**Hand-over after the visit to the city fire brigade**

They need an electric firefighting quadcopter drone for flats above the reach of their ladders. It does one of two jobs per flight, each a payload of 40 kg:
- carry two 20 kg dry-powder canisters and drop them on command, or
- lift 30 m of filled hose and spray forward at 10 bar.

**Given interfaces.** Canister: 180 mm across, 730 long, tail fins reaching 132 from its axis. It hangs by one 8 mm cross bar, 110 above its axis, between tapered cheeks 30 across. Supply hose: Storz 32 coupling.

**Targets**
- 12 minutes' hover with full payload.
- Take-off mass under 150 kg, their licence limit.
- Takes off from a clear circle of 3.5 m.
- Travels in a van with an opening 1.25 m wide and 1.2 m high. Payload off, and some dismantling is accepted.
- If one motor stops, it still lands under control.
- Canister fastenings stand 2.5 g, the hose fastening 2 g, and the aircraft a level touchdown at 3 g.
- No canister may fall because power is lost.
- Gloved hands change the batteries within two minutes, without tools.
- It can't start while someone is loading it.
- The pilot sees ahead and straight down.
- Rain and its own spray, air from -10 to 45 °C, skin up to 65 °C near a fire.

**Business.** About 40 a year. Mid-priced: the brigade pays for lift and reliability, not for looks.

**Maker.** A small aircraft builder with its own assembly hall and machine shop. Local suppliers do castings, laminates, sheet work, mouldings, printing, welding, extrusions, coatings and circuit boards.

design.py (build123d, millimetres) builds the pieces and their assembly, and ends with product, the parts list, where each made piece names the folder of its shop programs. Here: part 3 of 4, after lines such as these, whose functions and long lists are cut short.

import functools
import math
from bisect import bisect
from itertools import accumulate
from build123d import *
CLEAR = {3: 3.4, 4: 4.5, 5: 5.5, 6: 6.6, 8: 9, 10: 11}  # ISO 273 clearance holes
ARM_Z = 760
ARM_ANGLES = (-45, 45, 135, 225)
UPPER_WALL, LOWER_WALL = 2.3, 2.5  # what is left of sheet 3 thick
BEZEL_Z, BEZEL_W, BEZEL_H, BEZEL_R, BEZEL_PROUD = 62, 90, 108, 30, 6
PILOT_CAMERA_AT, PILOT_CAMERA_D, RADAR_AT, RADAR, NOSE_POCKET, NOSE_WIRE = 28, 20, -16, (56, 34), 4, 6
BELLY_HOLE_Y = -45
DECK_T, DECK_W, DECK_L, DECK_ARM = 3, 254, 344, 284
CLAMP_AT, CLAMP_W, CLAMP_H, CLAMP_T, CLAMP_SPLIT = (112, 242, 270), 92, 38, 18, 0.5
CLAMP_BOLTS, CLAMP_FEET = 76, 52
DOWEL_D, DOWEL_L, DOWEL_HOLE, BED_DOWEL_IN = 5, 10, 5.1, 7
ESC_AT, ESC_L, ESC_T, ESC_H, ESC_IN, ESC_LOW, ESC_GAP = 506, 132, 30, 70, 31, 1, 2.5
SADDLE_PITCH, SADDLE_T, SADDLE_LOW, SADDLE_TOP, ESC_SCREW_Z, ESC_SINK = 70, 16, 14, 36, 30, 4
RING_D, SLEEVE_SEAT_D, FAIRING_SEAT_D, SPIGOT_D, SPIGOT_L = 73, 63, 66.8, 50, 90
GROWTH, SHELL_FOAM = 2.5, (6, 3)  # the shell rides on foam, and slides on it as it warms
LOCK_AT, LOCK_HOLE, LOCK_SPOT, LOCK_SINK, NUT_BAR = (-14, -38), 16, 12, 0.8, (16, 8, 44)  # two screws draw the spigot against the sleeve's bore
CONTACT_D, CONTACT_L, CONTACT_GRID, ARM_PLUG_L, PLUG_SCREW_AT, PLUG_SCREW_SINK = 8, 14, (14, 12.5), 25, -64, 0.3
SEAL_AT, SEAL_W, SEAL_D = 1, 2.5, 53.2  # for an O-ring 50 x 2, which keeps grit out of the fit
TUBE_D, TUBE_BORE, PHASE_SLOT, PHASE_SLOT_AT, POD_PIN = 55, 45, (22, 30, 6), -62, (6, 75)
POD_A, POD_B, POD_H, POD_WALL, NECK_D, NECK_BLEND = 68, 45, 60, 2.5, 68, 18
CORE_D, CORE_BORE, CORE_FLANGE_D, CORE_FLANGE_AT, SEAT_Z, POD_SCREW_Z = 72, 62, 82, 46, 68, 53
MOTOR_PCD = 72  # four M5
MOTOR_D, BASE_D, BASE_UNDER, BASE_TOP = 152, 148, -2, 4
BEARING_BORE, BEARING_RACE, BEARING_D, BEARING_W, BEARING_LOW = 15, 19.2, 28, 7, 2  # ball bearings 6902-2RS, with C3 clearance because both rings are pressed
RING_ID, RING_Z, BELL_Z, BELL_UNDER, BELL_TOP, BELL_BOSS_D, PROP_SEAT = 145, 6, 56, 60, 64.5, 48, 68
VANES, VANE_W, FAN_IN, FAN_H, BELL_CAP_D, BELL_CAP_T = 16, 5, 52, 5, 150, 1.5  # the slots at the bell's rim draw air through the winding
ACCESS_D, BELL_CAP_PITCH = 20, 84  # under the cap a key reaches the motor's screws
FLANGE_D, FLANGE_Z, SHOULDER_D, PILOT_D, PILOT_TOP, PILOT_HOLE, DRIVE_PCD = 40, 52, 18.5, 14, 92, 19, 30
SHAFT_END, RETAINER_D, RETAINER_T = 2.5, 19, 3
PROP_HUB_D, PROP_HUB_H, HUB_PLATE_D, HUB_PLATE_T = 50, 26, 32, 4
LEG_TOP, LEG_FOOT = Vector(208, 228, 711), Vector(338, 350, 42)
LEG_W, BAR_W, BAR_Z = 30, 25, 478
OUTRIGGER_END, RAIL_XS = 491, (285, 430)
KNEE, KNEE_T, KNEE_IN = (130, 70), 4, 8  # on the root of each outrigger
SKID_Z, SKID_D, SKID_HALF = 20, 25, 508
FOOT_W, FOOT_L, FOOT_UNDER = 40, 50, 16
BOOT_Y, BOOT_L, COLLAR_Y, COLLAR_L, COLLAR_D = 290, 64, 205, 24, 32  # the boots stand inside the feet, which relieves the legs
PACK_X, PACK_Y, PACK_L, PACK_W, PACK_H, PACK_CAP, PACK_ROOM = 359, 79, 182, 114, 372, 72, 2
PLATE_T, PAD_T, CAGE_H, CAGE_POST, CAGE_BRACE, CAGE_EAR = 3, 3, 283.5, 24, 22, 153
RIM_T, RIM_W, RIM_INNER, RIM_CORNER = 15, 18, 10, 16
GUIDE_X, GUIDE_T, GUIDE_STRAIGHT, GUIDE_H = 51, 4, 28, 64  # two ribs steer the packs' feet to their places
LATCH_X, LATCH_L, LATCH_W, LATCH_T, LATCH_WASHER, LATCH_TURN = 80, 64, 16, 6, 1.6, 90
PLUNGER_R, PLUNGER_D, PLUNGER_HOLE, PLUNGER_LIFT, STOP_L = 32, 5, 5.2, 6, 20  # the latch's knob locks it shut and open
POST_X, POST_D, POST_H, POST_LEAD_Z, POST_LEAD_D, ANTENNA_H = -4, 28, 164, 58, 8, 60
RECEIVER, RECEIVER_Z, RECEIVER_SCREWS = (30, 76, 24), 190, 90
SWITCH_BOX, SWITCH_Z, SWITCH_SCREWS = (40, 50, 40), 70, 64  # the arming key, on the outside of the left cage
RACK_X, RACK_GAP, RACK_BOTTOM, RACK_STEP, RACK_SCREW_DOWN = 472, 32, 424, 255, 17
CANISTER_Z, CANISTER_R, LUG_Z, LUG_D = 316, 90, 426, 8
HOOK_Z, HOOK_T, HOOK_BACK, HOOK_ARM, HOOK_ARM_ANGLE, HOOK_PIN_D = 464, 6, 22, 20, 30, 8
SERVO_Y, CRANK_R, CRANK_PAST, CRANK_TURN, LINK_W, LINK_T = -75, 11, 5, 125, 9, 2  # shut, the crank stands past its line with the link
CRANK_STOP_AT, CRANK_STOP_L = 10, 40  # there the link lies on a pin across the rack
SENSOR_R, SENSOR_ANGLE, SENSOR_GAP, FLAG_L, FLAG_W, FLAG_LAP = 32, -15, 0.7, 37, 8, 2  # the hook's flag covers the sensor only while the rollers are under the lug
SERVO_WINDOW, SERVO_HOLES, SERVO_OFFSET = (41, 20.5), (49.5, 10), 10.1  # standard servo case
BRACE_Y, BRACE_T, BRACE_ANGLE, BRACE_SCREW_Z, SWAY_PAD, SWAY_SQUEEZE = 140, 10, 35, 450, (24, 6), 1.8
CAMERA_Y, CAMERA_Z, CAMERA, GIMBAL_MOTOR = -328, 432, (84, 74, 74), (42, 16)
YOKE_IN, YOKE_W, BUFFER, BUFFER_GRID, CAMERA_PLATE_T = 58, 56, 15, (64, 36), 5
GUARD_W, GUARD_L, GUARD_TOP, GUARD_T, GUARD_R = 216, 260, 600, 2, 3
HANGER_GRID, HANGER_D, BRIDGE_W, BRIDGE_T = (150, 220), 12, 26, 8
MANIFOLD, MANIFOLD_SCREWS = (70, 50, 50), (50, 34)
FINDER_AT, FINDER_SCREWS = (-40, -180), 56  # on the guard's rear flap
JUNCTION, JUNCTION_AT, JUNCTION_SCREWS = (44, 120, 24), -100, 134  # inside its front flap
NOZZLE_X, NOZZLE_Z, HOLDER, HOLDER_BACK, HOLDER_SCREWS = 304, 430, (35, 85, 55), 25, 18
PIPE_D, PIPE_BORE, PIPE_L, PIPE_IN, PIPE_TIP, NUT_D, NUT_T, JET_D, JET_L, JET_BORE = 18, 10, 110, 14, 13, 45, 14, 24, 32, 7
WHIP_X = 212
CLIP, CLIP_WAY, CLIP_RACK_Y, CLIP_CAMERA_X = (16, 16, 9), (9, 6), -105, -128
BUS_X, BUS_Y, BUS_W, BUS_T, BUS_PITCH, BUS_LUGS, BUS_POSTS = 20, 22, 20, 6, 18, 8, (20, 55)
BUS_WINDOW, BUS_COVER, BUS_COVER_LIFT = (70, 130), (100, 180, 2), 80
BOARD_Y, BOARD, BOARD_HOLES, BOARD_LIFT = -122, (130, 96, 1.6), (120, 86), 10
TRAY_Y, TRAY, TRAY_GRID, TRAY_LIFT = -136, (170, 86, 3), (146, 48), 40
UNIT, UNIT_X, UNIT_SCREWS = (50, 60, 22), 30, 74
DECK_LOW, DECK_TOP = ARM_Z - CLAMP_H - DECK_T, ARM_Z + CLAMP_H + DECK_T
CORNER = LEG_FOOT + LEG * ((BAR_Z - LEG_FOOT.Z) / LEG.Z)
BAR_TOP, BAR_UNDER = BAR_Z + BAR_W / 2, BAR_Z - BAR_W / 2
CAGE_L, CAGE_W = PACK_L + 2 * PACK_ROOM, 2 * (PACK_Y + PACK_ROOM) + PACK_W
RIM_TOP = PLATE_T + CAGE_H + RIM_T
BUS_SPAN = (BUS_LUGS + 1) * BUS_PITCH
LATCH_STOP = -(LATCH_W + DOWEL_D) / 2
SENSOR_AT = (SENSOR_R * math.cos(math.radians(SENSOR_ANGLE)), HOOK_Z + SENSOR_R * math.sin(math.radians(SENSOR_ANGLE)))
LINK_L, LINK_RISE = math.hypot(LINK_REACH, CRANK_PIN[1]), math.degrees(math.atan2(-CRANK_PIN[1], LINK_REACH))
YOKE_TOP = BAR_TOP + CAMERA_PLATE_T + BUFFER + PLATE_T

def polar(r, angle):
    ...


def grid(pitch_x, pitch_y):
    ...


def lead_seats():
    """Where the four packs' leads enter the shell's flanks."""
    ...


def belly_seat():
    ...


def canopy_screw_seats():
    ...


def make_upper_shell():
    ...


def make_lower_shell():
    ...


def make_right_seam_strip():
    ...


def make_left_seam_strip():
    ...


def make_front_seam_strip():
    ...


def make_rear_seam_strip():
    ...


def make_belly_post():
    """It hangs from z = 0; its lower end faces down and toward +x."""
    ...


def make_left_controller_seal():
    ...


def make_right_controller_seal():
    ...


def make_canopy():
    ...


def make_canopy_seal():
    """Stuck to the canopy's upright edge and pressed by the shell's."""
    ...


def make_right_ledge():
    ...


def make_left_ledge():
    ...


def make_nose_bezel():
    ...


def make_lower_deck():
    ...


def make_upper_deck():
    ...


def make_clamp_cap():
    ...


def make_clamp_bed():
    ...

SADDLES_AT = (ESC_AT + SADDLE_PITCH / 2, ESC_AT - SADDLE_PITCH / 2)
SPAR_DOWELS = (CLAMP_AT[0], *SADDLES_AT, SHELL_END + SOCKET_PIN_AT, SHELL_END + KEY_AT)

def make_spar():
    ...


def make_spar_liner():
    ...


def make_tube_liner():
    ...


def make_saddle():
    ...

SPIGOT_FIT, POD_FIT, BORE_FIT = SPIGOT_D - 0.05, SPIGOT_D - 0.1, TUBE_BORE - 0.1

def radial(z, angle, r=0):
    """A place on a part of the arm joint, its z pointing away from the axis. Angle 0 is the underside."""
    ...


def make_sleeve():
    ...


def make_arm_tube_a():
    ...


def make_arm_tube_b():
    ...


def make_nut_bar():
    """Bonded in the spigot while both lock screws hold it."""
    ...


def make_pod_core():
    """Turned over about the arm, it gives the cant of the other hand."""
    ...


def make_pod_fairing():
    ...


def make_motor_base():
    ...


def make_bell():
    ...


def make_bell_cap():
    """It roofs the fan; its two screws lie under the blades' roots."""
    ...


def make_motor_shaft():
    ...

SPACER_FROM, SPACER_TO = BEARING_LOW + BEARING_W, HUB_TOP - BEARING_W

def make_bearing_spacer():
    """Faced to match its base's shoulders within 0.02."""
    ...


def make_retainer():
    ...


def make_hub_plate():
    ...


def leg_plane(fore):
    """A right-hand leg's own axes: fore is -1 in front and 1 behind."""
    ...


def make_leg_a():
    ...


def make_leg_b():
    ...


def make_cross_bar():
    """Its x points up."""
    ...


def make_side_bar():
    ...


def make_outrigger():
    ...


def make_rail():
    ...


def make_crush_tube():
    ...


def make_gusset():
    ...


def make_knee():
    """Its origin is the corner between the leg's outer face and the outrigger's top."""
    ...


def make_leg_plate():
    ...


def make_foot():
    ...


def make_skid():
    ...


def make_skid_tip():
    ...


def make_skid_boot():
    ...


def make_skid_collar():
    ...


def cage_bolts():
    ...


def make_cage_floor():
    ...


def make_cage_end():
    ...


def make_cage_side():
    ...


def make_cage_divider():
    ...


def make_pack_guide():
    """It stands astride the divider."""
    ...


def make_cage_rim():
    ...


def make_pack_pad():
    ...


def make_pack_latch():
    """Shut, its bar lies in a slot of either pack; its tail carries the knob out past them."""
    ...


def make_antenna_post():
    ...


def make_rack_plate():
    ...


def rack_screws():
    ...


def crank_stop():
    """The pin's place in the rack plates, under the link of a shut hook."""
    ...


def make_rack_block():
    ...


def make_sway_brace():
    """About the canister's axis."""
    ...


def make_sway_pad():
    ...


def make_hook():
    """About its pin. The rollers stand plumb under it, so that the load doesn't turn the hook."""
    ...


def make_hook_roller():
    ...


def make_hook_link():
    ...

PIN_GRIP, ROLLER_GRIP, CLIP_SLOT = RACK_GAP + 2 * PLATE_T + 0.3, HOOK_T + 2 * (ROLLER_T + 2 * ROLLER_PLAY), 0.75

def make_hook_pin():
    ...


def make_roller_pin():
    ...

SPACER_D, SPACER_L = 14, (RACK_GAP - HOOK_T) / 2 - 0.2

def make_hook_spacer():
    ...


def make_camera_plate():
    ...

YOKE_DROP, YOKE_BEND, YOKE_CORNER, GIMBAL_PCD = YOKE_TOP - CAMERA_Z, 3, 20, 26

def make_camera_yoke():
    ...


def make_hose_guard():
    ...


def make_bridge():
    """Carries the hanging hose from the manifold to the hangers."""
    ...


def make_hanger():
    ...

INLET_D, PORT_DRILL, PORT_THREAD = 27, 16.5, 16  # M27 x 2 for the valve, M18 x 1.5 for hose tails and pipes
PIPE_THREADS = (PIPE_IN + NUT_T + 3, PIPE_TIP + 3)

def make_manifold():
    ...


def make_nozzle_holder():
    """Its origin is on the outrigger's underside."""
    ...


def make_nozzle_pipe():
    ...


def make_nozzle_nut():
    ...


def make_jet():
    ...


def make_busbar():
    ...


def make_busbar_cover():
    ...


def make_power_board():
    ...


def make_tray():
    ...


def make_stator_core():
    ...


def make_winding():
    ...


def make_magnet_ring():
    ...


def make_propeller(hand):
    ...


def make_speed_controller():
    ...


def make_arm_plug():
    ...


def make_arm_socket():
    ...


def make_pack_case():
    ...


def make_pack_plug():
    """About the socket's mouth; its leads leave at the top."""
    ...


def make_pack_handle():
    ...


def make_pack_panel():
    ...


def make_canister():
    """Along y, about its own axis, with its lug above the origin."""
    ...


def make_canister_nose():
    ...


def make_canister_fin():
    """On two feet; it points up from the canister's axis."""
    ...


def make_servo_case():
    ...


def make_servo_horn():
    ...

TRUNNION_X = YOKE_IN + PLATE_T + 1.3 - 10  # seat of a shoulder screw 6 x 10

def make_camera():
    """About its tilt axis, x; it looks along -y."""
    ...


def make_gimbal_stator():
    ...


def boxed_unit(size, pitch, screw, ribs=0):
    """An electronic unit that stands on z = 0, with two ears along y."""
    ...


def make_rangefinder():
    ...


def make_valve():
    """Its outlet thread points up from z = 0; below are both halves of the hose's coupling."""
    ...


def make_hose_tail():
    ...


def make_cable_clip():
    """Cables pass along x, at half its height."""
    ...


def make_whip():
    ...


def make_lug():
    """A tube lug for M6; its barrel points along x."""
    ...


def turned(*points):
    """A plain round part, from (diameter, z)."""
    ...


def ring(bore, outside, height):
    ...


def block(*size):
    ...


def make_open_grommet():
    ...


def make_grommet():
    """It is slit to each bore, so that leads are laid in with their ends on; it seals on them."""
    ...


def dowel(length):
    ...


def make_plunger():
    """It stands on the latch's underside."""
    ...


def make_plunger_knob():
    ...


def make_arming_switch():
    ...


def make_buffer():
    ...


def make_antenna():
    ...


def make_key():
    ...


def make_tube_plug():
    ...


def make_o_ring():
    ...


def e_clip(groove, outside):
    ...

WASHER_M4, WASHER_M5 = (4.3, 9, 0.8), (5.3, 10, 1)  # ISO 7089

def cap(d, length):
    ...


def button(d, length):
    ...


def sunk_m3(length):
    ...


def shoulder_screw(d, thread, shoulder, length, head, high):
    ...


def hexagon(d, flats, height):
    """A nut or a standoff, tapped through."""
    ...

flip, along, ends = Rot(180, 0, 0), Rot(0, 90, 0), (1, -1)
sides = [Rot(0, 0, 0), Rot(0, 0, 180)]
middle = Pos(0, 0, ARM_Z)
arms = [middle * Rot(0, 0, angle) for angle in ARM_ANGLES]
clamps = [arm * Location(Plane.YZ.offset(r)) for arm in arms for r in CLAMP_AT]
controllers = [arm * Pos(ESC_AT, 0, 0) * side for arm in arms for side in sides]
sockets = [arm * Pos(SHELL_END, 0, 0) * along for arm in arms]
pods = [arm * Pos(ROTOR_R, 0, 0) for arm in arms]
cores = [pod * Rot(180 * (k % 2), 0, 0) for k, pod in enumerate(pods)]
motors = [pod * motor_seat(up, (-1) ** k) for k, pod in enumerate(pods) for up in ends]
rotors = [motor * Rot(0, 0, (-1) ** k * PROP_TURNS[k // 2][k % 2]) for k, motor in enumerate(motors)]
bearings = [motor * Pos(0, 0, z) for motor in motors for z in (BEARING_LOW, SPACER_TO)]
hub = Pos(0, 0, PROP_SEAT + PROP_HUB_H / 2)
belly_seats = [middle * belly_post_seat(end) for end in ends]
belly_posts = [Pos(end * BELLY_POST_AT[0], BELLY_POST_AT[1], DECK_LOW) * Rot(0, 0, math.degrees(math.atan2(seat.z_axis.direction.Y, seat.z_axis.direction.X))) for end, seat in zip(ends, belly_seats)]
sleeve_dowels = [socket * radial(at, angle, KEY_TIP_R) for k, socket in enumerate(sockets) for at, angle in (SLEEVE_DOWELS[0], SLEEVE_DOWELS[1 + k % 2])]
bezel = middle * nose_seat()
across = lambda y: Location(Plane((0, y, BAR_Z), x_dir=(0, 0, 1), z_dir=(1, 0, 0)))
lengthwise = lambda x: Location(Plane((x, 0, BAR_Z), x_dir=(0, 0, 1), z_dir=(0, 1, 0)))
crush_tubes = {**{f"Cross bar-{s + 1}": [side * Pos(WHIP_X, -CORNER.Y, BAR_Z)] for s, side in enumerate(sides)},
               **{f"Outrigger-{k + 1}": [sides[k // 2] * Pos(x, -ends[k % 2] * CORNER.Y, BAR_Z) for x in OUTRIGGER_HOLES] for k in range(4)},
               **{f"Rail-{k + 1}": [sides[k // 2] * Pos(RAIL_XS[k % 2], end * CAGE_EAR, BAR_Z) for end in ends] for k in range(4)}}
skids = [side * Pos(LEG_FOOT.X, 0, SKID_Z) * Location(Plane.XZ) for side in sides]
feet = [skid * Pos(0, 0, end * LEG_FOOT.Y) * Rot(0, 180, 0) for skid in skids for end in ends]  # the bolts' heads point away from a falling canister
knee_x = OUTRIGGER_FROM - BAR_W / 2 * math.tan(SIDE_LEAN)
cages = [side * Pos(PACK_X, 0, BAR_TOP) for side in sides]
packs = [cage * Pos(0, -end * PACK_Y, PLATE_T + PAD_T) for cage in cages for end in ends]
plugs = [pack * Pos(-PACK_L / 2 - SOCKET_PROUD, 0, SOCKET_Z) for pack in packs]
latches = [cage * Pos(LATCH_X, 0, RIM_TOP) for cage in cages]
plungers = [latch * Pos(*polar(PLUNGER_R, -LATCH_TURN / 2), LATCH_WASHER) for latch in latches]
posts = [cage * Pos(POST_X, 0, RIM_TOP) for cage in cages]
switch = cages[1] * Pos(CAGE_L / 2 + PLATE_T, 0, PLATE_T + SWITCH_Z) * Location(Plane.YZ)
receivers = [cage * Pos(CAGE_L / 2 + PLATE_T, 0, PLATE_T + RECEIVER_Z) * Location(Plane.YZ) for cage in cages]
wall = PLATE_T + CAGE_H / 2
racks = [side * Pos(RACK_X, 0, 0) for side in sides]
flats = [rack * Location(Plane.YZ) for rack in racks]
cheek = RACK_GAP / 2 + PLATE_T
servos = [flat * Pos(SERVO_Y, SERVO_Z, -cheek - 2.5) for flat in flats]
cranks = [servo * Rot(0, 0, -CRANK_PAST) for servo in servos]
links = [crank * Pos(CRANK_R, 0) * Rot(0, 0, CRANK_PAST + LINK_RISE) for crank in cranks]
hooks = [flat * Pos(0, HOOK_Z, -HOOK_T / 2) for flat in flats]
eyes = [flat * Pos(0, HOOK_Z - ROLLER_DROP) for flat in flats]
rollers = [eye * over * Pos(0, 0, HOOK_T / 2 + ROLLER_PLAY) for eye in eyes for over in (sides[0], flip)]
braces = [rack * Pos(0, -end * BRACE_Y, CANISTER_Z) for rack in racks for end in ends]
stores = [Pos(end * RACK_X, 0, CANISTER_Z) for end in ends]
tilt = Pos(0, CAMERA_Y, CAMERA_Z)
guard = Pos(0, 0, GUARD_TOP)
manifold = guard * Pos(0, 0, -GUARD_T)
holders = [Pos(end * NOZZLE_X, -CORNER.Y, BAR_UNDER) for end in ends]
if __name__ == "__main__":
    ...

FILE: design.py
    nozzles = [holder * Pos(0, HOLDER_BACK - HOLDER[1], NOZZLE_Z - BAR_UNDER) * Rot(90, 0, 0) for holder in holders]
    tails = [*[manifold * side * Pos(MANIFOLD[0] / 2, 0, -MANIFOLD[2] / 2) * along for side in sides], *[holder * Pos(0, HOLDER_BACK, NOZZLE_Z - BAR_UNDER) * Rot(-90, 0, 0) for holder in holders]]
    finder = guard * Location(Plane((FINDER_AT[0], GUARD_L / 2, FINDER_AT[1]), x_dir=(0, 0, -1), z_dir=(0, 1, 0)))
    junction = guard * Location(Plane((0, GUARD_T - GUARD_L / 2, JUNCTION_AT), x_dir=(0, 0, -1), z_dir=(0, 1, 0)))

    clips = {**{f"Rail-{2 * s + 1}": Pos(end * RAIL_XS[0], CLIP_RACK_Y, BAR_UNDER) * flip * sides[s] for s, end in enumerate(ends)},
             **{f"Cage floor-{s + 1}": Pos(end * PACK_X, -CAGE_EAR, BAR_TOP + PLATE_T) * sides[s] for s, end in enumerate(ends)},
             "Cross bar-1": Pos(CLIP_CAMERA_X, -CORNER.Y, BAR_UNDER) * flip * Rot(0, 0, 90)}
    bars = [Pos(end * BUS_X, BUS_Y, DECK_TOP + high) for end, high in zip(ends, BUS_POSTS)]  # plus, minus
    bus_posts = [(bar * Pos(0, end * BUS_SPAN / 2, -high), high) for bar, high in zip(bars, BUS_POSTS) for end in ends]
    lugs = [bar * Pos(0, (k + 1) * BUS_PITCH - BUS_SPAN / 2, BUS_T) * sides[1 - k % 2] for bar in bars for k in range(BUS_LUGS)]
    cover_posts = [Pos(0, BUS_Y + end * BUS_SPAN / 2, DECK_TOP) for end in ends]
    board = Pos(0, BOARD_Y, DECK_TOP + BOARD_LIFT)
    tray = Pos(0, TRAY_Y, DECK_TOP + TRAY_LIFT + BUFFER)
    units = [tray * Pos(end * UNIT_X, 0, TRAY[2]) for end in ends]  # flight controller, radio

    once = functools.cache(lambda make, *sizes: make(*sizes))
    bus_post = lambda high: turned((6, 0), (16, 0), (16, high), (6, high), (6, high - 9), (0, high - 9), (0, 9), (6, 9))

    assembly = Compound(children=[
        Pos(0, 0, DECK_LOW) * make_lower_deck(),  # Lower deck
        Pos(0, 0, DECK_TOP - DECK_T) * make_upper_deck(),  # Upper deck
        *[clamp * sides[1] * once(make_clamp_bed) for clamp in clamps],  # Clamp bed
        *[clamp * once(make_clamp_cap) for clamp in clamps],  # Clamp cap
        *[arm * Pos(r, 0, DECK_LOW + DECK_T + BED_DOWEL_IN - DOWEL_L - ARM_Z) * once(dowel, DOWEL_L) for arm in arms for r in CLAMP_AT[::2]],  # Bed dowel
        *[arm * Pos(r, 0, CLAMP_H - DOWEL_L) * once(dowel, DOWEL_L) for arm in arms for r in SPAR_DOWELS[:3]],  # Spar dowel
        *[arm * Pos(r, end * CLAMP_BOLTS / 2, DECK_TOP - ARM_Z) * cap(6, 55) for arm in arms for r in CLAMP_AT for end in ends],  # Clamp bolt
        *[arm * Pos(CLAMP_AT[0], end * CLAMP_FEET / 2, DECK_LOW - ARM_Z) * flip * cap(6, 12) for arm in arms for end in ends],  # Bed screw
        *[arm * once(make_spar) for arm in arms],  # Spar
        *[arm * Pos(ESC_AT, 0, 0) * once(make_spar_liner) for arm in arms],  # Spar liner
        *[arm * Location(Plane.YZ.offset(r)) * once(make_saddle) for arm in arms for r in SADDLES_AT],  # Saddle
        *[place * once(make_speed_controller) for place in controllers],  # Speed controller
        *[place * Pos(end * SADDLE_PITCH / 2, ESC_IN + ESC_T - ESC_SINK, ESC_SCREW_Z) * Rot(-90, 0, 0) * cap(4, 35) for place in controllers for end in ends],  # Controller screw
        *[socket * once(make_sleeve) for socket in sockets],  # Sleeve
        *[place * once(dowel, DOWEL_L) for place in sleeve_dowels],  # Sleeve dowel
        *[socket * once(make_arm_socket) for socket in sockets],  # Arm socket
        *[socket * once(ring, SLEEVE_SEAT_D, SLEEVE_SEAT_D + 2 * SHELL_FOAM[1], -SHELL_FOAM[0]) for socket in sockets],  # Shell cushion
        *[socket * Pos(0, 0, SEAL_AT + SEAL_W / 2) * once(make_o_ring) for socket in sockets],  # Arm seal
        *[socket * once(make_arm_tube_a) for socket in sockets[::2]],  # Arm tube A
        *[socket * once(make_arm_tube_b) for socket in sockets[1::2]],  # Arm tube B
        *[pod * Pos(PHASE_SLOT_AT, 0, 0) * over * once(make_tube_liner) for pod in pods for over in (sides[0], flip)],  # Tube liner
        *[socket * once(make_arm_plug) for socket in sockets],  # Arm plug
        *[socket * radial(PLUG_SCREW_AT, -90, SPIGOT_D / 2 - PLUG_SCREW_SINK) * sunk_m3(6) for socket in sockets],  # Plug screw
        *[socket * Pos(0, 0, sum(LOCK_AT) / 2) * once(make_nut_bar) for socket in sockets],  # Nut bar
        *[socket * radial(at, 0, SLEEVE_SEAT_D / 2 - LOCK_SINK) * cap(6, 16) for socket in sockets for at in LOCK_AT],  # Arm lock screw

        middle * make_upper_shell(),  # Upper shell
        middle * make_lower_shell(),  # Lower shell
        middle * make_right_seam_strip(),  # Right seam strip
        middle * make_left_seam_strip(),  # Left seam strip
        middle * make_front_seam_strip(),  # Front seam strip
        middle * make_rear_seam_strip(),  # Rear seam strip
        *[post * once(make_belly_post) for post in belly_posts],  # Belly post
        *[post * Pos(0, 0, DECK_T) * button(5, 12) for post in belly_posts],  # Belly post screw
        *[seat * once(ring, *WASHER_M5) for seat in belly_seats],  # Belly washer
        *[seat * Pos(0, 0, WASHER_M5[2]) * button(5, 12) for seat in belly_seats],  # Belly screw
        *[arm * Rot(0, 0, -ARM_ANGLES[1]) * once(make_left_controller_seal) for arm in arms],  # Left controller seal
        *[arm * Rot(0, 0, -ARM_ANGLES[1]) * once(make_right_controller_seal) for arm in arms],  # Right controller seal
        middle * make_canopy(),  # Canopy
        middle * make_canopy_seal(),  # Canopy seal
        middle * make_right_ledge(),  # Right ledge
        middle * make_left_ledge(),  # Left ledge
        *[middle * seat * Pos(0, 0, -UPPER_WALL - 0.4) * once(turned, (4, 0), (5, 0), (5, -6), (4, -6)) for seat in canopy_screw_seats()],  # Ledge insert
        *[middle * seat * Pos(0, 0, 0.15) * button(4, 8) for seat in canopy_screw_seats()],  # Canopy screw
        bezel * make_nose_bezel(),  # Nose bezel
        bezel * Pos(0, PILOT_CAMERA_AT, BEZEL_PROUD - NOSE_POCKET) * turned((0, 0), (PILOT_CAMERA_D, 0), (PILOT_CAMERA_D, 7), (14, 9), (14, 7.5), (0, 8.5)),  # Pilot camera
        bezel * Pos(0, RADAR_AT, BEZEL_PROUD - NOSE_POCKET) * block(*RADAR, 6),  # Radar
        *[middle * seat * once(make_grommet) for seat in lead_seats()],  # Grommet
        middle * belly_seat() * once(make_open_grommet),  # Belly grommet

        *[core * once(make_pod_core) for core in cores],  # Pod core
        *[core * Pos(0, POD_PIN[1] / 2, 0) * Rot(90, 0, 0) * once(ring, 3.6, POD_PIN[0] + 0.08, POD_PIN[1]) for core in cores],  # Pod pin
        *[pod * once(make_pod_fairing) for pod in pods],  # Pod fairing
        *[pod * side * Pos(0, POD_B, end * POD_SCREW_Z) * Rot(-90, 0, 0) * button(3, 10) for pod in pods for side in sides for end in ends],  # Fairing screw

        *[motor * once(make_motor_base) for motor in motors],  # Motor base
        *[motor * Pos(*polar(MOTOR_PCD / 2, 45 + 90 * k), BASE_TOP) * cap(5, 12) for motor in motors for k in range(4)],  # Motor screw
        *[motor * once(make_stator_core) for motor in motors],  # Stator
        *[motor * once(make_winding) for motor in motors],  # Winding
        *[place * once(ring, BEARING_RACE + 0.3, BEARING_D, BEARING_W) for place in bearings],  # Bearing outer ring
        *[place * once(ring, BEARING_BORE, BEARING_RACE, BEARING_W) for place in bearings],  # Bearing inner ring
        *[rotor * Pos(0, 0, SPACER_FROM) * once(make_bearing_spacer) for rotor in rotors],  # Bearing spacer
        *[rotor * once(make_motor_shaft) for rotor in rotors],  # Motor shaft
        *[rotor * Pos(0, 0, BEARING_LOW - RETAINER_T) * once(make_retainer) for rotor in rotors],  # Retainer
        *[rotor * Pos(0, 0, BEARING_LOW - RETAINER_T) * flip * cap(6, 12) for rotor in rotors],  # Retainer screw
        *[rotor * once(make_bell) for rotor in rotors],  # Bell
        *[rotor * once(make_magnet_ring) for rotor in rotors],  # Magnet ring
        *[rotor * Pos(*polar(DRIVE_PCD / 2, 45 + 90 * k), PROP_SEAT) * cap(4, 16) for rotor in rotors for k in range(4)],  # Bell screw
        *[rotor * Pos(0, 0, BELL_TOP) * once(make_bell_cap) for rotor in rotors],  # Bell cap
        *[rotor * Pos(0, end * BELL_CAP_PITCH / 2, BELL_TOP + BELL_CAP_T) * button(3, 6) for rotor in rotors for end in ends],  # Bell cap screw
        *[rotor * hub * once(make_propeller, 1) for rotor in rotors[::2]],  # Upper propeller
        *[rotor * hub * flip * once(make_propeller, -1) for rotor in rotors[1::2]],  # Lower propeller
        *[rotor * Pos(0, 0, PROP_SEAT + PROP_HUB_H) * once(make_hub_plate) for rotor in rotors],  # Hub plate
        *[rotor * Pos(0, 0, PROP_SEAT + PROP_HUB_H + HUB_PLATE_T) * button(8, 20) for rotor in rotors],  # Propeller screw

        *[side * Location(leg_plane(-1)) * once(make_leg_a) for side in sides],  # Leg A
        *[side * Location(leg_plane(1)) * once(make_leg_b) for side in sides],  # Leg B
        *[side * across(-CORNER.Y) * once(make_cross_bar) for side in sides],  # Cross bar
        *[side * lengthwise(CORNER.X) * once(make_side_bar) for side in sides],  # Side bar
        *[side * across(-end * CORNER.Y) * once(make_outrigger) for side in sides for end in ends],  # Outrigger
        *[side * lengthwise(x) * once(make_rail) for side in sides for x in RAIL_XS],  # Rail
        *[place * once(make_crush_tube) for places in crush_tubes.values() for place in places],  # Crush tube
        *[side * Pos(0, 0, BAR_Z) * over * Pos(BAR_W / 2 - CORNER.X, BAR_W / 2 - CORNER.Y, -PLATE_T / 2) * once(make_gusset) for side in sides for over in (Rot(0, 180, 0), sides[1])],  # Gusset
        *[side * Pos(knee_x, KNEE_T / 2 - end * (CORNER.Y - KNEE_IN - KNEE_T / 2), BAR_TOP) * Location(Plane.XZ) * once(make_knee) for side in sides for end in ends],  # Knee
        *[arm * Pos(0, 0, LEG_TOP.Z - ARM_Z) * once(make_leg_plate) for arm in arms],  # Leg plate
        *[arm * Pos(r, end * CLAMP_FEET / 2, LEG_TOP.Z - ARM_Z) * flip * cap(6, 20) for arm in arms for r in CLAMP_AT[1:] for end in ends],  # Leg bolt
        *[side * Pos(OUTRIGGER_END, -end * CORNER.Y, BAR_Z) * along * once(make_tube_plug) for side in sides for end in ends],  # Tube plug
        *[foot * once(make_foot) for foot in feet],  # Foot
        *[foot * Pos(FOOT_W / 2, 0, 0) * along * cap(5, 40) for foot in feet],  # Skid bolt
        *[skid * once(make_skid) for skid in skids],  # Skid
        *[skid * over * Pos(0, 0, SKID_HALF) * once(make_skid_tip) for skid in skids for over in (sides[0], flip)],  # Skid tip
        *[skid * Pos(0, 0, end * BOOT_Y) * once(make_skid_boot) for skid in skids for end in ends],  # Skid boot
        *[skid * Pos(0, 0, end * COLLAR_Y) * once(make_skid_collar) for skid in skids for end in ends],  # Skid collar

        *[cage * once(make_cage_floor) for cage in cages],  # Cage floor
        *[cage * Pos(0, y, wall) * Location(Plane.XZ) * once(make_cage_end) for cage in cages for y in (-CAGE_W / 2, CAGE_W / 2 + PLATE_T)],  # Cage end
        *[cage * Pos(x, 0, wall) * Location(Plane.YZ) * once(make_cage_side) for cage in cages for x in (CAGE_L / 2, -CAGE_L / 2 - PLATE_T)],  # Cage side
        *[cage * Pos(0, PLATE_T / 2, PLATE_T + CAGE_POST / 2) * Location(Plane.XZ) * once(make_cage_divider) for cage in cages],  # Cage divider
        *[cage * Pos(end * GUIDE_X - GUIDE_T / 2, 0, PLATE_T) * Location(Plane.YZ) * once(make_pack_guide) for cage in cages for end in ends],  # Pack guide
        *[cage * Pos(0, 0, RIM_TOP - RIM_T) * once(make_cage_rim) for cage in cages],  # Cage rim
        *[cage * Pos(x, y, PLATE_T) * cap(6, 40) for cage in cages for x, y in cage_bolts()],  # Cage bolt
        *[cage * Pos(x, y, -BAR_W) * flip * hexagon(6, 10, 7) for cage in cages for x, y in cage_bolts()],  # Cage nut

        *[pack * Pos(0, 0, -PAD_T) * once(make_pack_pad) for pack in packs],  # Pack pad
        *[pack * once(make_pack_case) for pack in packs],  # Pack
        *[pack * Pos(0, 0, PACK_H) * once(make_pack_handle) for pack in packs],  # Pack handle
        *[pack * Pos(0, 0, PACK_H) * once(make_pack_panel) for pack in packs],  # Pack panel
        *[place * once(make_pack_plug) for place in plugs],  # Pack plug
        *[latch * Pos(0, 0, LATCH_WASHER) * once(make_pack_latch) for latch in latches],  # Pack latch
        *[latch * Pos(0, 0, z) * once(ring, 8.4, 16, LATCH_WASHER) for latch in latches for z in (0, LATCH_WASHER + LATCH_T)],  # Latch washer
        *[latch * Pos(0, 0, 2 * LATCH_WASHER + LATCH_T) * once(ring, 8.4, 16, 0.5) for latch in latches],  # Latch spring
        *[latch * Pos(0, 0, 10) * shoulder_screw(6, 11, 8, 10, 13, 5.5) for latch in latches],  # Latch screw
        *[latch * Pos(LATCH_STOP, LATCH_STOP, LATCH_WASHER + LATCH_T - STOP_L) * once(dowel, STOP_L) for latch in latches],  # Latch stop
        *[place * once(make_plunger) for place in plungers],  # Plunger
        *[place * once(make_plunger_knob) for place in plungers],  # Plunger knob
        *[post * once(make_antenna_post) for post in posts],  # Antenna post
        *[post * Pos(0, 0, -RIM_T) * flip * cap(10, 30) for post in posts],  # Post screw
        *[post * Pos(0, 0, POST_H) * once(make_antenna) for post in posts],  # Satellite antenna
        *[place * once(boxed_unit, RECEIVER, RECEIVER_SCREWS, CLEAR[3], 3) for place in receivers],  # Satellite receiver
        *[place * Pos(0, end * RECEIVER_SCREWS / 2, 3) * button(3, 6) for place in receivers for end in ends],  # Receiver screw
        switch * make_arming_switch(),  # Arming switch
        switch * Pos(0, 0, SWITCH_BOX[2] + 0.05) * make_key(),  # Arming key
        *[switch * Pos(0, end * SWITCH_SCREWS / 2, 3) * button(3, 6) for end in ends],  # Switch screw

        *[flat * Pos(0, 0, x) * once(make_rack_plate) for flat in flats for x in (-cheek, RACK_GAP / 2)],  # Rack plate
        *[rack * Pos(0, -end * CORNER.Y, BAR_UNDER) * once(make_rack_block) for rack in racks for end in ends],  # Rack block
        *[rack * Pos(0, -end * CORNER.Y, BAR_TOP) * cap(6, 35) for rack in racks for end in ends],  # Rack bolt
        *[flat * Pos(y, z) * over * Pos(0, 0, cheek) * button(5, 10) for flat in flats for over in (flip, sides[0]) for y, z in rack_screws()],  # Rack screw
        *[brace * Location(Plane.XZ.offset(-BRACE_T / 2)) * once(make_sway_brace) for brace in braces],  # Sway brace
        *[brace * Rot(0, end * BRACE_ANGLE, 0) * Pos(0, 0, CANISTER_R - SWAY_SQUEEZE) * once(make_sway_pad) for brace in braces for end in ends],  # Sway pad
        *[hook * once(make_hook) for hook in hooks],  # Hook
        *[hook * once(ring, HOOK_PIN_D, 10, HOOK_T) for hook in hooks],  # Hook bush
        *[flat * Pos(0, HOOK_Z, cheek) * once(make_hook_pin) for flat in flats],  # Hook pin
        *[flat * Pos(0, HOOK_Z, cheek - PIN_GRIP - 0.72) * once(e_clip, 6, 12) for flat in flats],  # Hook pin clip
        *[roller * once(make_hook_roller) for roller in rollers],  # Hook roller
        *[eye * Pos(0, 0, ROLLER_GRIP / 2) * once(make_roller_pin) for eye in eyes],  # Roller pin
        *[eye * Pos(0, 0, -ROLLER_GRIP / 2 - 0.72) * once(e_clip, 4, 9) for eye in eyes],  # Roller pin clip
        *[flat * Pos(0, HOOK_Z, x) * once(make_hook_spacer) for flat in flats for x in (-RACK_GAP / 2, RACK_GAP / 2 - SPACER_L)],  # Hook spacer
        *[link * Pos(LINK_L / 2, 0, 16.25) * once(make_hook_link) for link in links],  # Hook link
        *[flat * Pos(*crank_stop(), -CRANK_STOP_L / 2) * once(dowel, CRANK_STOP_L) for flat in flats],  # Crank stop
        *[link * Pos(LINK_L, 0, 16) * flip * shoulder_screw(3, 4, 4, 2.5, 7, 1.8) for link in links],  # Hook screw
        *[link * Pos(0, 0, 18.5) * shoulder_screw(3, 4, 4, 2.5, 7, 1.8) for link in links],  # Crank screw
        *[servo * once(make_servo_case) for servo in servos],  # Servo
        *[crank * once(make_servo_horn) for crank in cranks],  # Servo crank
        *[servo * Pos(x - SERVO_OFFSET, y, 0) * flip * button(3, 6) for servo in servos for x, y in grid(*SERVO_HOLES)],  # Servo screw
        *[flat * Pos(*SENSOR_AT, -HOOK_T / 2 - SENSOR_GAP - 30) * once(turned, (0, 0), (8, 0), (8, 30), (0, 30)) for flat in flats],  # Hook sensor
        *[flat * Pos(*SENSOR_AT, -cheek - 4) * hexagon(8, 13, 4) for flat in flats],  # Sensor nut
        *[store * once(make_canister) for store in stores],  # Canister
        stores[0] * once(make_canister_nose),  # Red nose
        stores[1] * once(make_canister_nose),  # White nose
        *[stores[0] * Rot(0, angle, 0) * once(make_canister_fin) for angle in range(45, 360, 90)],  # Red fin
        *[stores[1] * Rot(0, angle, 0) * once(make_canister_fin) for angle in range(45, 360, 90)],  # White fin

        Pos(0, CAMERA_Y, BAR_TOP) * make_camera_plate(),  # Camera plate
        *[Pos(x, CAMERA_Y + y, BAR_TOP + CAMERA_PLATE_T) * once(make_buffer) for x, y in grid(*BUFFER_GRID)],  # Camera damper
        Pos(0, CAMERA_Y, YOKE_TOP) * make_camera_yoke(),  # Camera yoke
        *[Pos(x, CAMERA_Y + y, YOKE_TOP) * once(ring, *WASHER_M4) for x, y in grid(*BUFFER_GRID)],  # Yoke washer
        *[Pos(x, CAMERA_Y + y, YOKE_TOP + WASHER_M4[2]) * button(4, 8) for x, y in grid(*BUFFER_GRID)],  # Yoke screw
        tilt * along * Pos(0, 0, -YOKE_IN) * make_gimbal_stator(),  # Gimbal motor
        *[tilt * along * Pos(*polar(GIMBAL_PCD / 2, 45 + 90 * k), -YOKE_IN - PLATE_T) * flip * button(3, 8) for k in range(4)],  # Gimbal screw
        tilt * make_camera(),  # Camera
        tilt * along * Pos(0, 0, YOKE_IN + PLATE_T) * turned((6, 1), (12, 1), (12, 0), (8, 0), (8, -3), (6, -3)),  # Trunnion bush
        tilt * along * Pos(0, 0, TRUNNION_X + 10) * shoulder_screw(5, 9.5, 6, 10, 10, 4.5),  # Trunnion screw
        Pos(WHIP_X, -CORNER.Y, BAR_UNDER) * make_whip(),  # Whip aerial
        Pos(WHIP_X, -CORNER.Y, BAR_TOP) * hexagon(6, 10, 7),  # Whip nut

        *[guard * Pos(x, y, BRIDGE_T) * once(make_hanger) for x, y in grid(*HANGER_GRID)],  # Hanger
        *[Pos(x, y, DECK_LOW + DECK_T) * cap(6, 12) for x, y in grid(*HANGER_GRID)],  # Hanger screw
        guard * make_hose_guard(),  # Hose guard
        guard * make_bridge(),  # Bridge
        guard * Pos(0, BELLY_HOLE_Y) * once(make_open_grommet),  # Guard grommet
        *[manifold * Pos(x, y) * flip * cap(6, 20) for x, y in grid(*HANGER_GRID)],  # Guard screw
        manifold * make_manifold(),  # Manifold
        *[guard * Pos(x, y, BRIDGE_T) * cap(6, 20) for x, y in grid(*MANIFOLD_SCREWS)],  # Manifold screw
        manifold * Pos(0, 0, -MANIFOLD[2]) * make_valve(),  # Water valve
        *[tail * once(make_hose_tail) for tail in tails],  # Hose tail
        *[holder * once(make_nozzle_holder) for holder in holders],  # Nozzle holder
        *[holder * Pos(end * HOLDER_SCREWS / 2, 0, BAR_W) * cap(6, 35) for holder in holders for end in ends],  # Holder screw
        *[nozzle * Pos(0, 0, -PIPE_IN) * once(make_nozzle_pipe) for nozzle in nozzles],  # Nozzle pipe
        *[nozzle * once(make_nozzle_nut) for nozzle in nozzles],  # Nozzle nut
        *[nozzle * Pos(0, 0, PIPE_L - PIPE_IN - PIPE_TIP) * once(make_jet) for nozzle in nozzles],  # Jet
        finder * make_rangefinder(),  # Rangefinder
        *[finder * Pos(0, end * FINDER_SCREWS / 2, -GUARD_T) * flip * button(3, 6) for end in ends],  # Rangefinder screw
        junction * boxed_unit(JUNCTION, JUNCTION_SCREWS, 3),  # Junction box
        *[junction * Pos(0, end * JUNCTION_SCREWS / 2, -GUARD_T) * flip * button(3, 6) for end in ends],  # Junction screw
        *[place * once(make_cable_clip) for place in clips.values()],  # Cable clip

        *[place * bus_post(high) for place, high in bus_posts[:2]],  # Short insulator
        *[place * bus_post(high) for place, high in bus_posts[2:]],  # Long insulator
        *[place * Pos(0, 0, -DECK_T) * flip * cap(6, 10) for place, _ in bus_posts],  # Insulator screw
        *[bar * once(make_busbar) for bar in bars],  # Busbar
        *[place * Pos(0, 0, high + BUS_T) * cap(6, 12) for place, high in bus_posts],  # Busbar screw
        *[lug * once(make_lug) for lug in lugs],  # Cable lug
        *[lug * Pos(0, 0, 2.5) * cap(6, 10) for lug in lugs],  # Lug screw
        *[post * hexagon(4, 8, BUS_COVER_LIFT) for post in cover_posts],  # Cover pillar
        *[post * Pos(0, 0, -DECK_T) * flip * button(4, 10) for post in cover_posts],  # Cover pillar screw
        Pos(0, BUS_Y, DECK_TOP + BUS_COVER_LIFT) * make_busbar_cover(),  # Busbar cover
        *[post * Pos(0, 0, BUS_COVER_LIFT + BUS_COVER[2]) * button(4, 10) for post in cover_posts],  # Cover screw
        *[board * Pos(x, y, -BOARD_LIFT) * hexagon(3, 5.5, BOARD_LIFT) for x, y in grid(*BOARD_HOLES)],  # Board standoff
        *[board * Pos(x, y, -BOARD_LIFT - DECK_T) * flip * button(3, 8) for x, y in grid(*BOARD_HOLES)],  # Standoff screw
        board * make_power_board(),  # Power board
        *[board * Pos(x, y, BOARD[2]) * button(3, 6) for x, y in grid(*BOARD_HOLES)],  # Board screw
        *[Pos(x, TRAY_Y + y, DECK_TOP) * hexagon(4, 7, TRAY_LIFT) for x, y in grid(*TRAY_GRID)],  # Tray pillar
        *[Pos(x, TRAY_Y + y, DECK_TOP - DECK_T) * flip * button(4, 10) for x, y in grid(*TRAY_GRID)],  # Pillar screw
        *[tray * Pos(x, y, -BUFFER) * once(make_buffer) for x, y in grid(*TRAY_GRID)],  # Tray damper
        tray * make_tray(),  # Tray
        *[tray * Pos(x, y, TRAY[2]) * once(ring, *WASHER_M4) for x, y in grid(*TRAY_GRID)],  # Tray washer
        *[tray * Pos(x, y, TRAY[2] + WASHER_M4[2]) * button(4, 8) for x, y in grid(*TRAY_GRID)],  # Tray screw
        units[0] * boxed_unit(UNIT, UNIT_SCREWS, CLEAR[3]),  # Flight controller
        units[1] * boxed_unit(UNIT, UNIT_SCREWS, CLEAR[3], 6),  # Radio
        *[unit * Pos(0, end * UNIT_SCREWS / 2, 3) * button(3, 6) for unit in units for end in ends],  # Unit screw
    ])

    def copies(name, count, group=0):
        """The copies of a piece that belong to one arm, motor or side."""
        return [f"{name}-{group * count + k + 1}" for k in range(count)]

    def made(material, finish, *names, **words):
        return {name: {"folder": name.lower().replace(" ", "_"), "material": material, "finish": finish, **words} for name in names}

    def standard(size, *names, **words):
        return {name: {"bought": size, **words} for name in names}

    def locked(size, *names, **words):
        return standard(f"{size} with thread lock", *names, **words)

    def unit(title, finish, material, grams, *threads, **words):
        return {"bought": title, "finish": finish, "material": material, "grams": grams, **({"threads": list(threads)} if threads else {}), **words}

    def thread(male, d, pitch, z0, z1, x=0, y=0):
        return {"male": male, "d": d, "pitch": pitch, "from": [x, y, z0], "to": [x, y, z1]}

    def xyz(vector):
        return [round(v, 4) for v in vector]

    def axis(place, way=(0, 0, 1)):
        return xyz((place * Pos(*way)).position - place.position)

    def put(names, way=None, travel=40, **words):
        return {"put": [names] if isinstance(names, str) else names, **({"from": xyz(way), "travel": travel} if way else {}), **words}

    def built(name, steps, way, travel):
        return [{"group": name, "steps": steps}, put("@" + name, way, travel)]

    def hinge(name, on_body, moves, place, **words):
        return {"name": name, "type": "hinge", "on": on_body, "moves": moves, "at": xyz(place.position), "axis": axis(place), **words}

    above, below, right, left, ahead, behind = (0, 0, 1), (0, 0, -1), (1, 0, 0), (-1, 0, 0), (0, -1, 0), (0, 1, 0)
    hands, outward = ("right", "left"), (right, left)
    spins = [f"{level} rotor {k + 1}" for k in range(4) for level in ("upper", "lower")]
    ALU, ANODISED, BLACK, GREY = "aluminium 6061-T6", "#303335 anodised", "#26282a paint", "#b9bdbe paint"
    MOTOR_KIT = "frameless outer-rotor motor kit 136 x 28, 36N42P, 85 rpm/V, 60 V 160 A, 18 N m peak"
    PACK = "Li-ion pack 14S 51.8 V 36 Ah, 200 A and 320 A peak, with BMS on CAN, thermistor, fuse, pre-charge, enable input that holds on while the main output gives current, and auxiliary output fused at 3 A"
    STORE = "dry powder extinguishing canister 20 kg, 180 x 730, single lug with tapered cheeks"
    SERVO = "waterproof digital servo 12 V, 2.8 A at stall, case 40 x 20, steel gears, 270 deg, 190 deg/s, 7 N m stall, with aluminium crank"
    GIMBAL = "visible and thermal camera 12 V 10 W with direct-drive tilt motor, encoder and slip ring"
    KEY_SWITCH = "key switch in a sealed box, IP67, 2 positions, maintained, 1 NO, gold contacts, 24 V 2 A"
    PLUNGER = "stainless indexing plunger M8 x 1, pin 5, stroke 6, with its spring, 6 to 15 N, with thread lock"

    pieces = {
        **made("ASA", GREY, "Upper shell", "Lower shell"),
        **made("ASA", "#151617 plastic", "Canopy", "Right ledge", "Left ledge"),
        **made("resin", "#151617 paint", "Nose bezel"),
        **made("resin", GREY, "Pod fairing"),
        **made(ALU, "aluminium", "Lower deck", "Upper deck", "Clamp bed", "Clamp cap", "Spar", "Saddle", "Arm tube A", "Arm tube B", "Belly post", "Bearing spacer", "Bell cap", "Hub plate", "Hanger", "Bridge", "Manifold", "Tray", "Hook spacer"),
        **made(ALU, ANODISED, "Sleeve", "Pod core", "Motor base", "Bell", "Skid", "Pack latch", "Antenna post", "Rack plate", "Rack block", "Sway brace"),
        **made(ALU, BLACK, "Leg A", "Leg B", "Cross bar", "Side bar", "Outrigger", "Rail", "Crush tube", "Gusset", "Knee", "Leg plate", "Foot", "Camera plate", "Cage floor", "Cage end", "Cage side", "Cage divider", "Pack guide", "Cage rim"),
        **made("alloy steel 42CrMo4", "blackened steel", "Motor shaft"),
        **made("stainless steel 303", "stainless steel", "Retainer", "Nut bar"),
        **made("stainless steel 420", "stainless steel", "Hook roller"),
        **made("stainless steel 304", "stainless steel", "Hook"),
        **made("phosphor bronze", "bronze", "Hook link"),
        **made("ASA", "#c8231c plastic", "Skid tip"),
        **made("rubber EPDM", "black rubber", "Skid boot", "Skid collar", "Pack pad"),
        **made("foam", "black rubber", "Sway pad"),  # closed-cell EPDM
        **made("aluminium 5052-H32", BLACK, "Camera yoke"),
        **made("aluminium 5052-H32", "white paint", "Hose guard"),
        **made(ALU, ANODISED, "Nozzle holder", threads=[{"male": False, "d": PIPE_D, "pitch": 1.5, "from": [0, HOLDER_BACK - HOLDER[1], NOZZLE_Z - BAR_UNDER], "to": [0, HOLDER_BACK - HOLDER[1] + PORT_THREAD, NOZZLE_Z - BAR_UNDER]}]),
        **made(ALU, ANODISED, "Nozzle pipe", threads=[thread(True, PIPE_D, 1.5, 0, PIPE_THREADS[0]), thread(True, PIPE_D, 1.5, PIPE_L, PIPE_L - PIPE_THREADS[1])]),
        **made("brass C360", "brass", "Nozzle nut", threads=[thread(False, PIPE_D, 1.5, 0, NUT_T)]),
        **made(ALU, "#c8231c anodised", "Jet", threads=[thread(False, PIPE_D, 1.5, 0, PIPE_TIP + 3)]),
        **made("copper", "tin", "Busbar"),
        **made("PC", "clear", "Busbar cover"),
        **made("FR4", "green", "Power board"),

        "Stator": unit(MOTOR_KIT, "dark grey paint", "electrical steel", 620),
        "Winding": unit(MOTOR_KIT, "copper", "copper", 300),
        "Magnet ring": unit(MOTOR_KIT, BLACK, "steel", 480),
        "Upper propeller": unit("carbon propeller 43 x 14 inch, clockwise", "#3b3f41 plastic", "carbon laminate", 300),
        "Lower propeller": unit("carbon propeller 43 x 14 inch, counter-clockwise", "#3b3f41 plastic", "carbon laminate", 300),
        "Speed controller": unit("brushless speed controller 14S 60 V 200 A, with over-current cut-off, CAN, IP56, aluminium heat sink case, keyed plugs on its inner face", "#1b1c1d paint", "aluminium", 400),
        "Pack": unit(PACK, "#d9dbdc plastic", "PC", 8950),
        "Pack handle": unit(PACK, "black plastic", "PA6", 35),
        "Pack panel": unit(PACK, "black plastic", "PC", 15),
        "Pack plug": unit("keyed angle plug with push-button latch, 2 x 160 A and 320 A peak, 6 pins of 5 A, IP67", "black plastic", "PA6", 90),
        "Arm plug": unit("blind-mate plug insert 45 mm, 6 removable crimp pins of 8 mm for 16 mm2, 100 V 160 A", "black plastic", "PBT-GF30", 85,
                         {"male": False, "d": 3, "pitch": 0.5, "from": [0, -BORE_FIT / 2, PLUG_SCREW_AT], "to": [0, 5 - BORE_FIT / 2, PLUG_SCREW_AT]}),
        "Arm socket": unit("blind-mate socket insert 50 mm, 6 floating sealed contacts of 8 mm for 16 mm2, 100 V 160 A", "black plastic", "PBT-GF30", 95),
        "Canister": unit(STORE, "white paint", "steel", 18200),
        "Red nose": unit(STORE, "#c8231c paint", "steel", 1600),
        "White nose": unit(STORE, "white paint", "steel", 1600),
        "Red fin": unit(STORE, "#c8231c plastic", "PP", 50),
        "White fin": unit(STORE, "white plastic", "PP", 50),
        "Servo": unit(SERVO, "black plastic", "PA6", 68),
        "Servo crank": unit(SERVO, "#c8231c anodised", "aluminium", 5, thread(False, 3, 0.5, 16, 12, CRANK_R)),
        "Hook sensor": unit("inductive proximity sensor M8 x 1 x 30, 5 to 30 V, 2 mm", "stainless steel", "stainless steel", 12, thread(True, 8, 1, 0, 30)),
        "Gimbal motor": unit(GIMBAL, BLACK, "aluminium", 70, *[thread(False, 3, 0.5, 0, 6.5, *polar(GIMBAL_PCD / 2, 45 + 90 * k)) for k in range(4)]),
        "Camera": unit(GIMBAL, BLACK, "aluminium", 520, {"male": False, "d": 5, "pitch": 0.8, "from": [TRUNNION_X, 0, 0], "to": [TRUNNION_X - 12, 0, 0]}),
        "Pilot camera": unit("pilot's camera module 20 mm, 5 V 1 W", "black plastic", "PC", 8),
        "Radar": unit("obstacle radar module 77 GHz, 5 V 2 W", "#2c2e30 plastic", "PC", 25),
        "Rangefinder": unit("laser rangefinder module 5 V 1 W", "black plastic", "PC", 50, *[thread(False, 3, 0.5, 0, 3, 0, end * FINDER_SCREWS / 2) for end in ends]),
        "Junction box": unit("sealed junction box with 12 keyed sockets, 24 V 5 A", "black plastic", "PC", 110, *[thread(False, 3, 0.5, 0, 3, 0, end * JUNCTION_SCREWS / 2) for end in ends]),
        "Flight controller": unit("flight controller 5 V 3 W with three IMUs, barometer, compass and CAN", BLACK, "aluminium", 90),
        "Radio": unit("data and video radio 12 V 8 W", ANODISED, "aluminium", 95),
        "Satellite receiver": unit("RTK satellite receiver 5 V 1 W, CAN", BLACK, "aluminium", 70),
        "Satellite antenna": unit("helical satellite antenna 28 x 60, M10 stud", "black plastic", "ABS", 25, thread(True, 10, 1.5, 0, -12)),
        "Whip aerial": unit("whip aerial 1.4 GHz, 320 long, M6 stud", "black plastic", "PA6-GF30", 45, thread(True, 6, 1, BAR_W - 5, BAR_W + 9)),
        "Water valve": unit("solenoid water valve DN20, normally shut, 12 V 8 W, 16 bar, M27 x 2 outlet, Storz 32 inlet", "aluminium", "aluminium", 680, thread(True, INLET_D, 2, 0, 14)),
        "Hose tail": unit("swivel hose end M18x1.5 with ferrule crimped on a 13 mm hose, 40 bar, with pipe sealant", "brass", "brass", 70, thread(True, PIPE_D, 1.5, -1.5, -12)),
        "Arming switch": unit(KEY_SWITCH, "black plastic", "PC", 75),
        "Arming key": unit(KEY_SWITCH, "chrome", "zinc alloy", 24),
        "Plunger": unit(PLUNGER, "stainless steel", "stainless steel", 6, thread(True, 8, 1, LATCH_T, 0)),
        "Plunger knob": unit(PLUNGER, "black plastic", "stainless steel", 8),
        "Short insulator": unit("busbar insulator 16 x 20, M6 inserts", "#8a2a1c plastic", "PBT-GF30", 10, thread(False, 6, 1, 0, 9), thread(False, 6, 1, BUS_POSTS[0], BUS_POSTS[0] - 9)),
        "Long insulator": unit("busbar insulator 16 x 55, M6 inserts", "#8a2a1c plastic", "PBT-GF30", 22, thread(False, 6, 1, 0, 9), thread(False, 6, 1, BUS_POSTS[1], BUS_POSTS[1] - 9)),
        "Cable lug": unit("tube cable lug 25 mm2, M6", "tin", "copper", 10),
        "Cover pillar": unit("nylon standoff M4 x 80, tapped at both ends", "white plastic", "PA6", 5, thread(False, 4, 0.7, 0, 12), thread(False, 4, 0.7, BUS_COVER_LIFT, BUS_COVER_LIFT - 12)),
        "Cable clip": unit("self-adhesive cable clip 16 x 16, opening 9 x 6", "black plastic", "PA6", 1.5),
        **{name: unit("rubber grommet for a 25 mm hole, bore 19, panel to 2.5 mm", "black rubber", "rubber", 3) for name in ("Belly grommet", "Guard grommet")},
        "Grommet": unit("slit sealing grommet for a 25 mm hole, for cables 9, 9 and 5, panel to 2.5 mm, IP65", "black rubber", "rubber", 4),
        **{name: unit("rubber edging, U section, 1 thick", "black rubber", "rubber", 1.5) for name in ("Spar liner", "Tube liner")},
        **{f"{where} seam strip": unit("extruded ASA strip 25 x 1.5, cut to length", "black plastic", "ASA", 25) for where in ("Right", "Left", "Front", "Rear")},
        **{f"{hand} controller seal": unit("self-adhesive closed-cell EPDM foam strip 3.5 x 2.5", "black rubber", "foam", 0.5) for hand in ("Left", "Right")},
        "Shell cushion": unit("self-adhesive closed-cell EPDM foam strip 6 x 3", "black rubber", "foam", 0.5),
        "Canopy seal": unit("self-adhesive closed-cell EPDM foam strip 3 x 3", "black rubber", "foam", 3),
        "Tube plug": unit("tube end plug for tube 25 x 25 x 3, ribbed", "black plastic", "LDPE", 4),
        "Pod pin": unit("slotted spring pin 6 x 75, heavy, stainless, 6.4 when free", "stainless steel", "stainless steel", 10),
        "Hook pin": unit("stainless clevis pin 8 x 42 with a groove for DIN 6799 6", "stainless steel", "stainless steel", 19),
        "Roller pin": unit("hardened stainless clevis pin 5 x 16 with a groove for DIN 6799 4, greased", "stainless steel", "stainless steel", 3),
        "Hook bush": unit("plain bush 8 x 10 x 6, bronze", "bronze", "bronze", 1.5),
        "Trunnion bush": unit("flanged plain bush 6 x 8 x 4, flange 12, plastic", "dark grey plastic", "PA6", 0.2),
        "Latch washer": unit("ptfe washer M8, 8.4 x 16 x 1.6", "white plastic", "PTFE", 0.5),
        "Latch screw": unit("stainless shoulder screw 8 x 10, M6, with thread lock", "stainless steel", "stainless steel", 11, thread(True, 6, 1, -10, -21)),
        "Trunnion screw": unit("stainless shoulder screw 6 x 10, M5, with thread lock", "stainless steel", "stainless steel", 6, thread(True, 5, 0.8, -10, -19.5)),
        "Board standoff": unit("brass standoff M3 x 10, tapped through", "brass", "brass", 1.6, thread(False, 3, 0.5, 0, BOARD_LIFT)),
        "Tray pillar": unit("brass standoff M4 x 40, tapped at both ends", "brass", "brass", 13, thread(False, 4, 0.7, 0, 12), thread(False, 4, 0.7, TRAY_LIFT, TRAY_LIFT - 12)),
        **{name: unit("shoulder screw 4 x 2.5, M3, low head, with thread lock", "stainless steel", "stainless steel", 1, thread(True, 3, 0.5, -2.5, -6.5)) for name in ("Hook screw", "Crank screw")},
        **{name: unit(f"anti-vibration mount 15 x 15 M4, silicone gel, {rate} N/mm, stud 6 mm and tapped hole", "black", "zinc steel", 8, thread(True, 4, 0.7, 0, -6), thread(False, 4, 0.7, BUFFER, BUFFER - 5))
           for name, rate in (("Camera damper", 3), ("Tray damper", 1.2))},  # gel between two steel ends

        **standard("BEARING 6902-2RS C3", "Bearing outer ring", "Bearing inner ring", finish="steel", material="steel"),
        **standard("ORING 50x2", "Arm seal"),
        **standard("ISO2338 5x10", "Bed dowel", "Spar dowel", "Sleeve dowel"),
        **standard("ISO2338 5x20", "Latch stop"),
        **standard("ISO2338 5x40", "Crank stop"),
        **standard("INSERT M4x6", "Ledge insert"),
        **standard("DIN137 M8", "Latch spring"),
        **standard("DIN6799 6", "Hook pin clip"),
        **standard("DIN6799 4", "Roller pin clip"),
        **standard("ISO7040 M6", "Cage nut", "Whip nut"),
        **standard("ISO4035 M8x1", "Sensor nut"),
        **locked("ISO4762 M4x35", "Controller screw", finish="blackened steel"),
        **locked("ISO4762 M4x16", "Bell screw"),
        **locked("ISO4762 M5x12", "Motor screw"),
        **locked("ISO4762 M5x40", "Skid bolt"),
        **locked("ISO4762 M6x10", "Insulator screw", "Lug screw"),
        **locked("ISO4762 M6x12", "Bed screw", "Retainer screw", "Hanger screw", "Busbar screw"),
        **locked("ISO4762 M6x20", "Leg bolt", "Guard screw", "Manifold screw"),
        **locked("ISO4762 M6x35", "Rack bolt", "Holder screw"),
        **standard("ISO4762 M6x40", "Cage bolt"),
        **locked("ISO4762 M6x55", "Clamp bolt"),
        **standard("ISO4762 M6x16 with nylon locking patch", "Arm lock screw"),
        **locked("ISO4762 M10x30", "Post screw"),
        **standard("ISO7380 M3x6 with nylon locking patch", "Servo screw", "Rangefinder screw", "Junction screw", "Switch screw"),
        **standard("ISO10642 M3x6", "Plug screw"),
        **locked("ISO7380 M3x6", "Board screw", "Unit screw", "Receiver screw", "Bell cap screw"),
        **locked("ISO7380 M3x8", "Gimbal screw", "Standoff screw"),
        **standard("ISO7380 M3x10 with nylon locking patch", "Fairing screw"),
        **standard("ISO7089 M4", "Yoke washer", "Tray washer"),
        **locked("ISO7380 M4x8", "Yoke screw", "Tray screw"),
        **standard("ISO7380 M4x8 with nylon locking patch", "Canopy screw"),
        **locked("ISO7380 M4x10", "Pillar screw"),
        **standard("ISO7380 M4x10", "Cover pillar screw", "Cover screw"),
        **standard("ISO7380 M5x12 with nylon locking patch", "Belly post screw", "Belly screw"),
        **standard("ISO7089 M5", "Belly washer"),
        **locked("ISO7380 M5x10", "Rack screw"),
        **locked("ISO7380 M8x20", "Propeller screw"),
    }

    propellers = [f"{level} propeller-{k + 1}" for k in range(4) for level in ("Upper", "Lower")]
    tubes = [f"Arm tube {'AB'[k % 2]}-{k // 2 + 1}" for k in range(4)]
    strips = [f"{where} seam strip-1" for where in ("Right", "Left", "Front", "Rear")]
    borders = [f"{hand} controller seal-{k + 1}" for k in range(4) for hand in ("Left", "Right")]
    loads = [[f"Canister-{s + 1}", f"{colour} nose-1", *copies(f"{colour} fin", 4)] for s, colour in enumerate(("Red", "White"))]
    bodies = {"frame": ["Lower deck-1"], "camera": ["Camera-1", "Trunnion screw-1"], "key": ["Arming key-1"]}
    joints = [hinge("camera tilt", "frame", "camera", tilt * along, range=[-30, 90]), hinge("arming", "frame", "key", switch, range=[0, 90], holds_by=["Arming key-1", "Arming switch-1"])]  # by the switch's own detent
    drives = [{"joint": "camera tilt", "by": ["Gimbal motor-1", "Camera-1"], "rated": 0.2, "peak": 0.5, "speed": 60}]
    joins = [["Upper shell-1", "Lower shell-1", "glue"], ["Right ledge-1", "Upper shell-1", "glue"], ["Left ledge-1", "Upper shell-1", "glue"], ["Canopy seal-1", "Canopy-1", "glue"], ["Nose bezel-1", "Canopy-1", "glue"], ["Pilot camera-1", "Nose bezel-1", "glue"],
             ["Radar-1", "Nose bezel-1", "glue"], ["Camera plate-1", "Cross bar-1", "weld"], ["Trunnion bush-1", "Camera yoke-1", "press"],
             *[[insert, f"{hand} ledge-1", "press"] for s, hand in enumerate(("Right", "Left")) for insert in copies("Ledge insert", 2, s)]]  # the knurled inserts are set with heat
    joins += [[strip, f"{half} shell-1", "glue"] for strip in strips for half in ("Upper", "Lower")] + [[border, "Upper shell-1", "glue"] for border in borders]
    joins += [[plug, "Upper shell-1", "press"] for plug in copies("Grommet", 4)]
    hosts = [bar for bar, places in crush_tubes.items() for _ in places]
    joins += [[tube, bar, "weld"] for tube, bar in zip(copies("Crush tube", len(hosts)), hosts)]
    joins += [[clip, host, "glue"] for clip, host in zip(copies("Cable clip", len(clips)), clips)]
    loops = []

    for k in range(4):
        n = k + 1
        joins += [[seat, f"Spar-{n}", "glue"] for seat in (*copies("Saddle", 2, k), *copies("Clamp bed", 3, k), *copies("Clamp cap", 3, k))]
        joins += [[pin, seat, "press"] for pin, seat in zip([*copies("Bed dowel", 2, k), *copies("Spar dowel", 3, k), *copies("Sleeve dowel", 2, k)],
                                                            [*copies("Clamp bed", 3, k)[::2], f"Clamp cap-{3 * k + 1}", *copies("Saddle", 2, k), f"Sleeve-{n}", f"Sleeve-{n}"])]
        joins += [[f"Sleeve-{n}", f"Spar-{n}", "glue"], [f"Arm socket-{n}", f"Sleeve-{n}", "glue"], [f"Shell cushion-{n}", f"Sleeve-{n}", "glue"], [tubes[k], f"Pod core-{n}", "glue"],
                  [f"Nut bar-{n}", tubes[k], "glue"], [f"Pod pin-{n}", f"Pod core-{n}", "press"]]

    for k, spin in enumerate(spins):
        n = k + 1
        bodies[spin] = [*(f"{name}-{n}" for name in ("Motor shaft", "Bearing spacer", "Retainer", "Retainer screw", "Bell", "Bell cap", "Magnet ring", "Hub plate", "Propeller screw")), propellers[k],
                        *copies("Bearing inner ring", 2, k), *copies("Bell screw", 4, k), *copies("Bell cap screw", 2, k)]
        joints.append(hinge(spin, "frame", spin, motors[k]))
        drives.append({"joint": spin, "by": [f"Stator-{n}", f"Magnet ring-{n}"], "rated": 12, "peak": 18, "speed": 21600})
        joins += [[f"Stator-{n}", f"Motor base-{n}", "glue"], [f"Magnet ring-{n}", f"Bell-{n}", "glue"], *[[ring_, f"Motor base-{n}", "press"] for ring_ in copies("Bearing outer ring", 2, k)],
                  *[[ring_, f"Motor shaft-{n}", "press"] for ring_ in copies("Bearing inner ring", 2, k)]]

    # Each corner of the landing frame, TIG welded: leg, cross bar, leg plate, foot, outrigger, knee, gusset
    for k, (leg, cross) in enumerate((("Leg A-1", 1), ("Leg B-1", 2), ("Leg A-2", 2), ("Leg B-2", 1))):
        s = k // 2
        joins += [[leg, other, "weld"] for other in (f"Cross bar-{cross}", f"Side bar-{s + 1}", f"Leg plate-{k + 1}", f"Foot-{k + 1}", f"Outrigger-{k + 1}", f"Knee-{k + 1}")] + [[f"Knee-{k + 1}", f"Outrigger-{k + 1}", "weld"]]
        joins += [[rail, f"Outrigger-{k + 1}", "weld"] for rail in copies("Rail", 2, s)] + [[f"Gusset-{k + 1}", bar, "weld"] for bar in (f"Cross bar-{cross}", f"Side bar-{s + 1}")]
        joins += [[f"Tube plug-{k + 1}", f"Outrigger-{k + 1}", "press"], [f"Skid tip-{k + 1}", f"Skid-{s + 1}", "glue"], [f"Skid boot-{k + 1}", f"Skid-{s + 1}", "glue"],
                  [f"Skid collar-{k + 1}", f"Skid-{s + 1}", "glue"], [f"Pack pad-{k + 1}", f"Cage floor-{s + 1}", "glue"], *[[pad, f"Sway brace-{k + 1}", "glue"] for pad in copies("Sway pad", 2, k)]]
        bodies[f"pack {k + 1}"] = [f"{name}-{k + 1}" for name in ("Pack", "Pack handle", "Pack panel")]
        bodies[f"plug {k + 1}"] = [f"Pack plug-{k + 1}"]
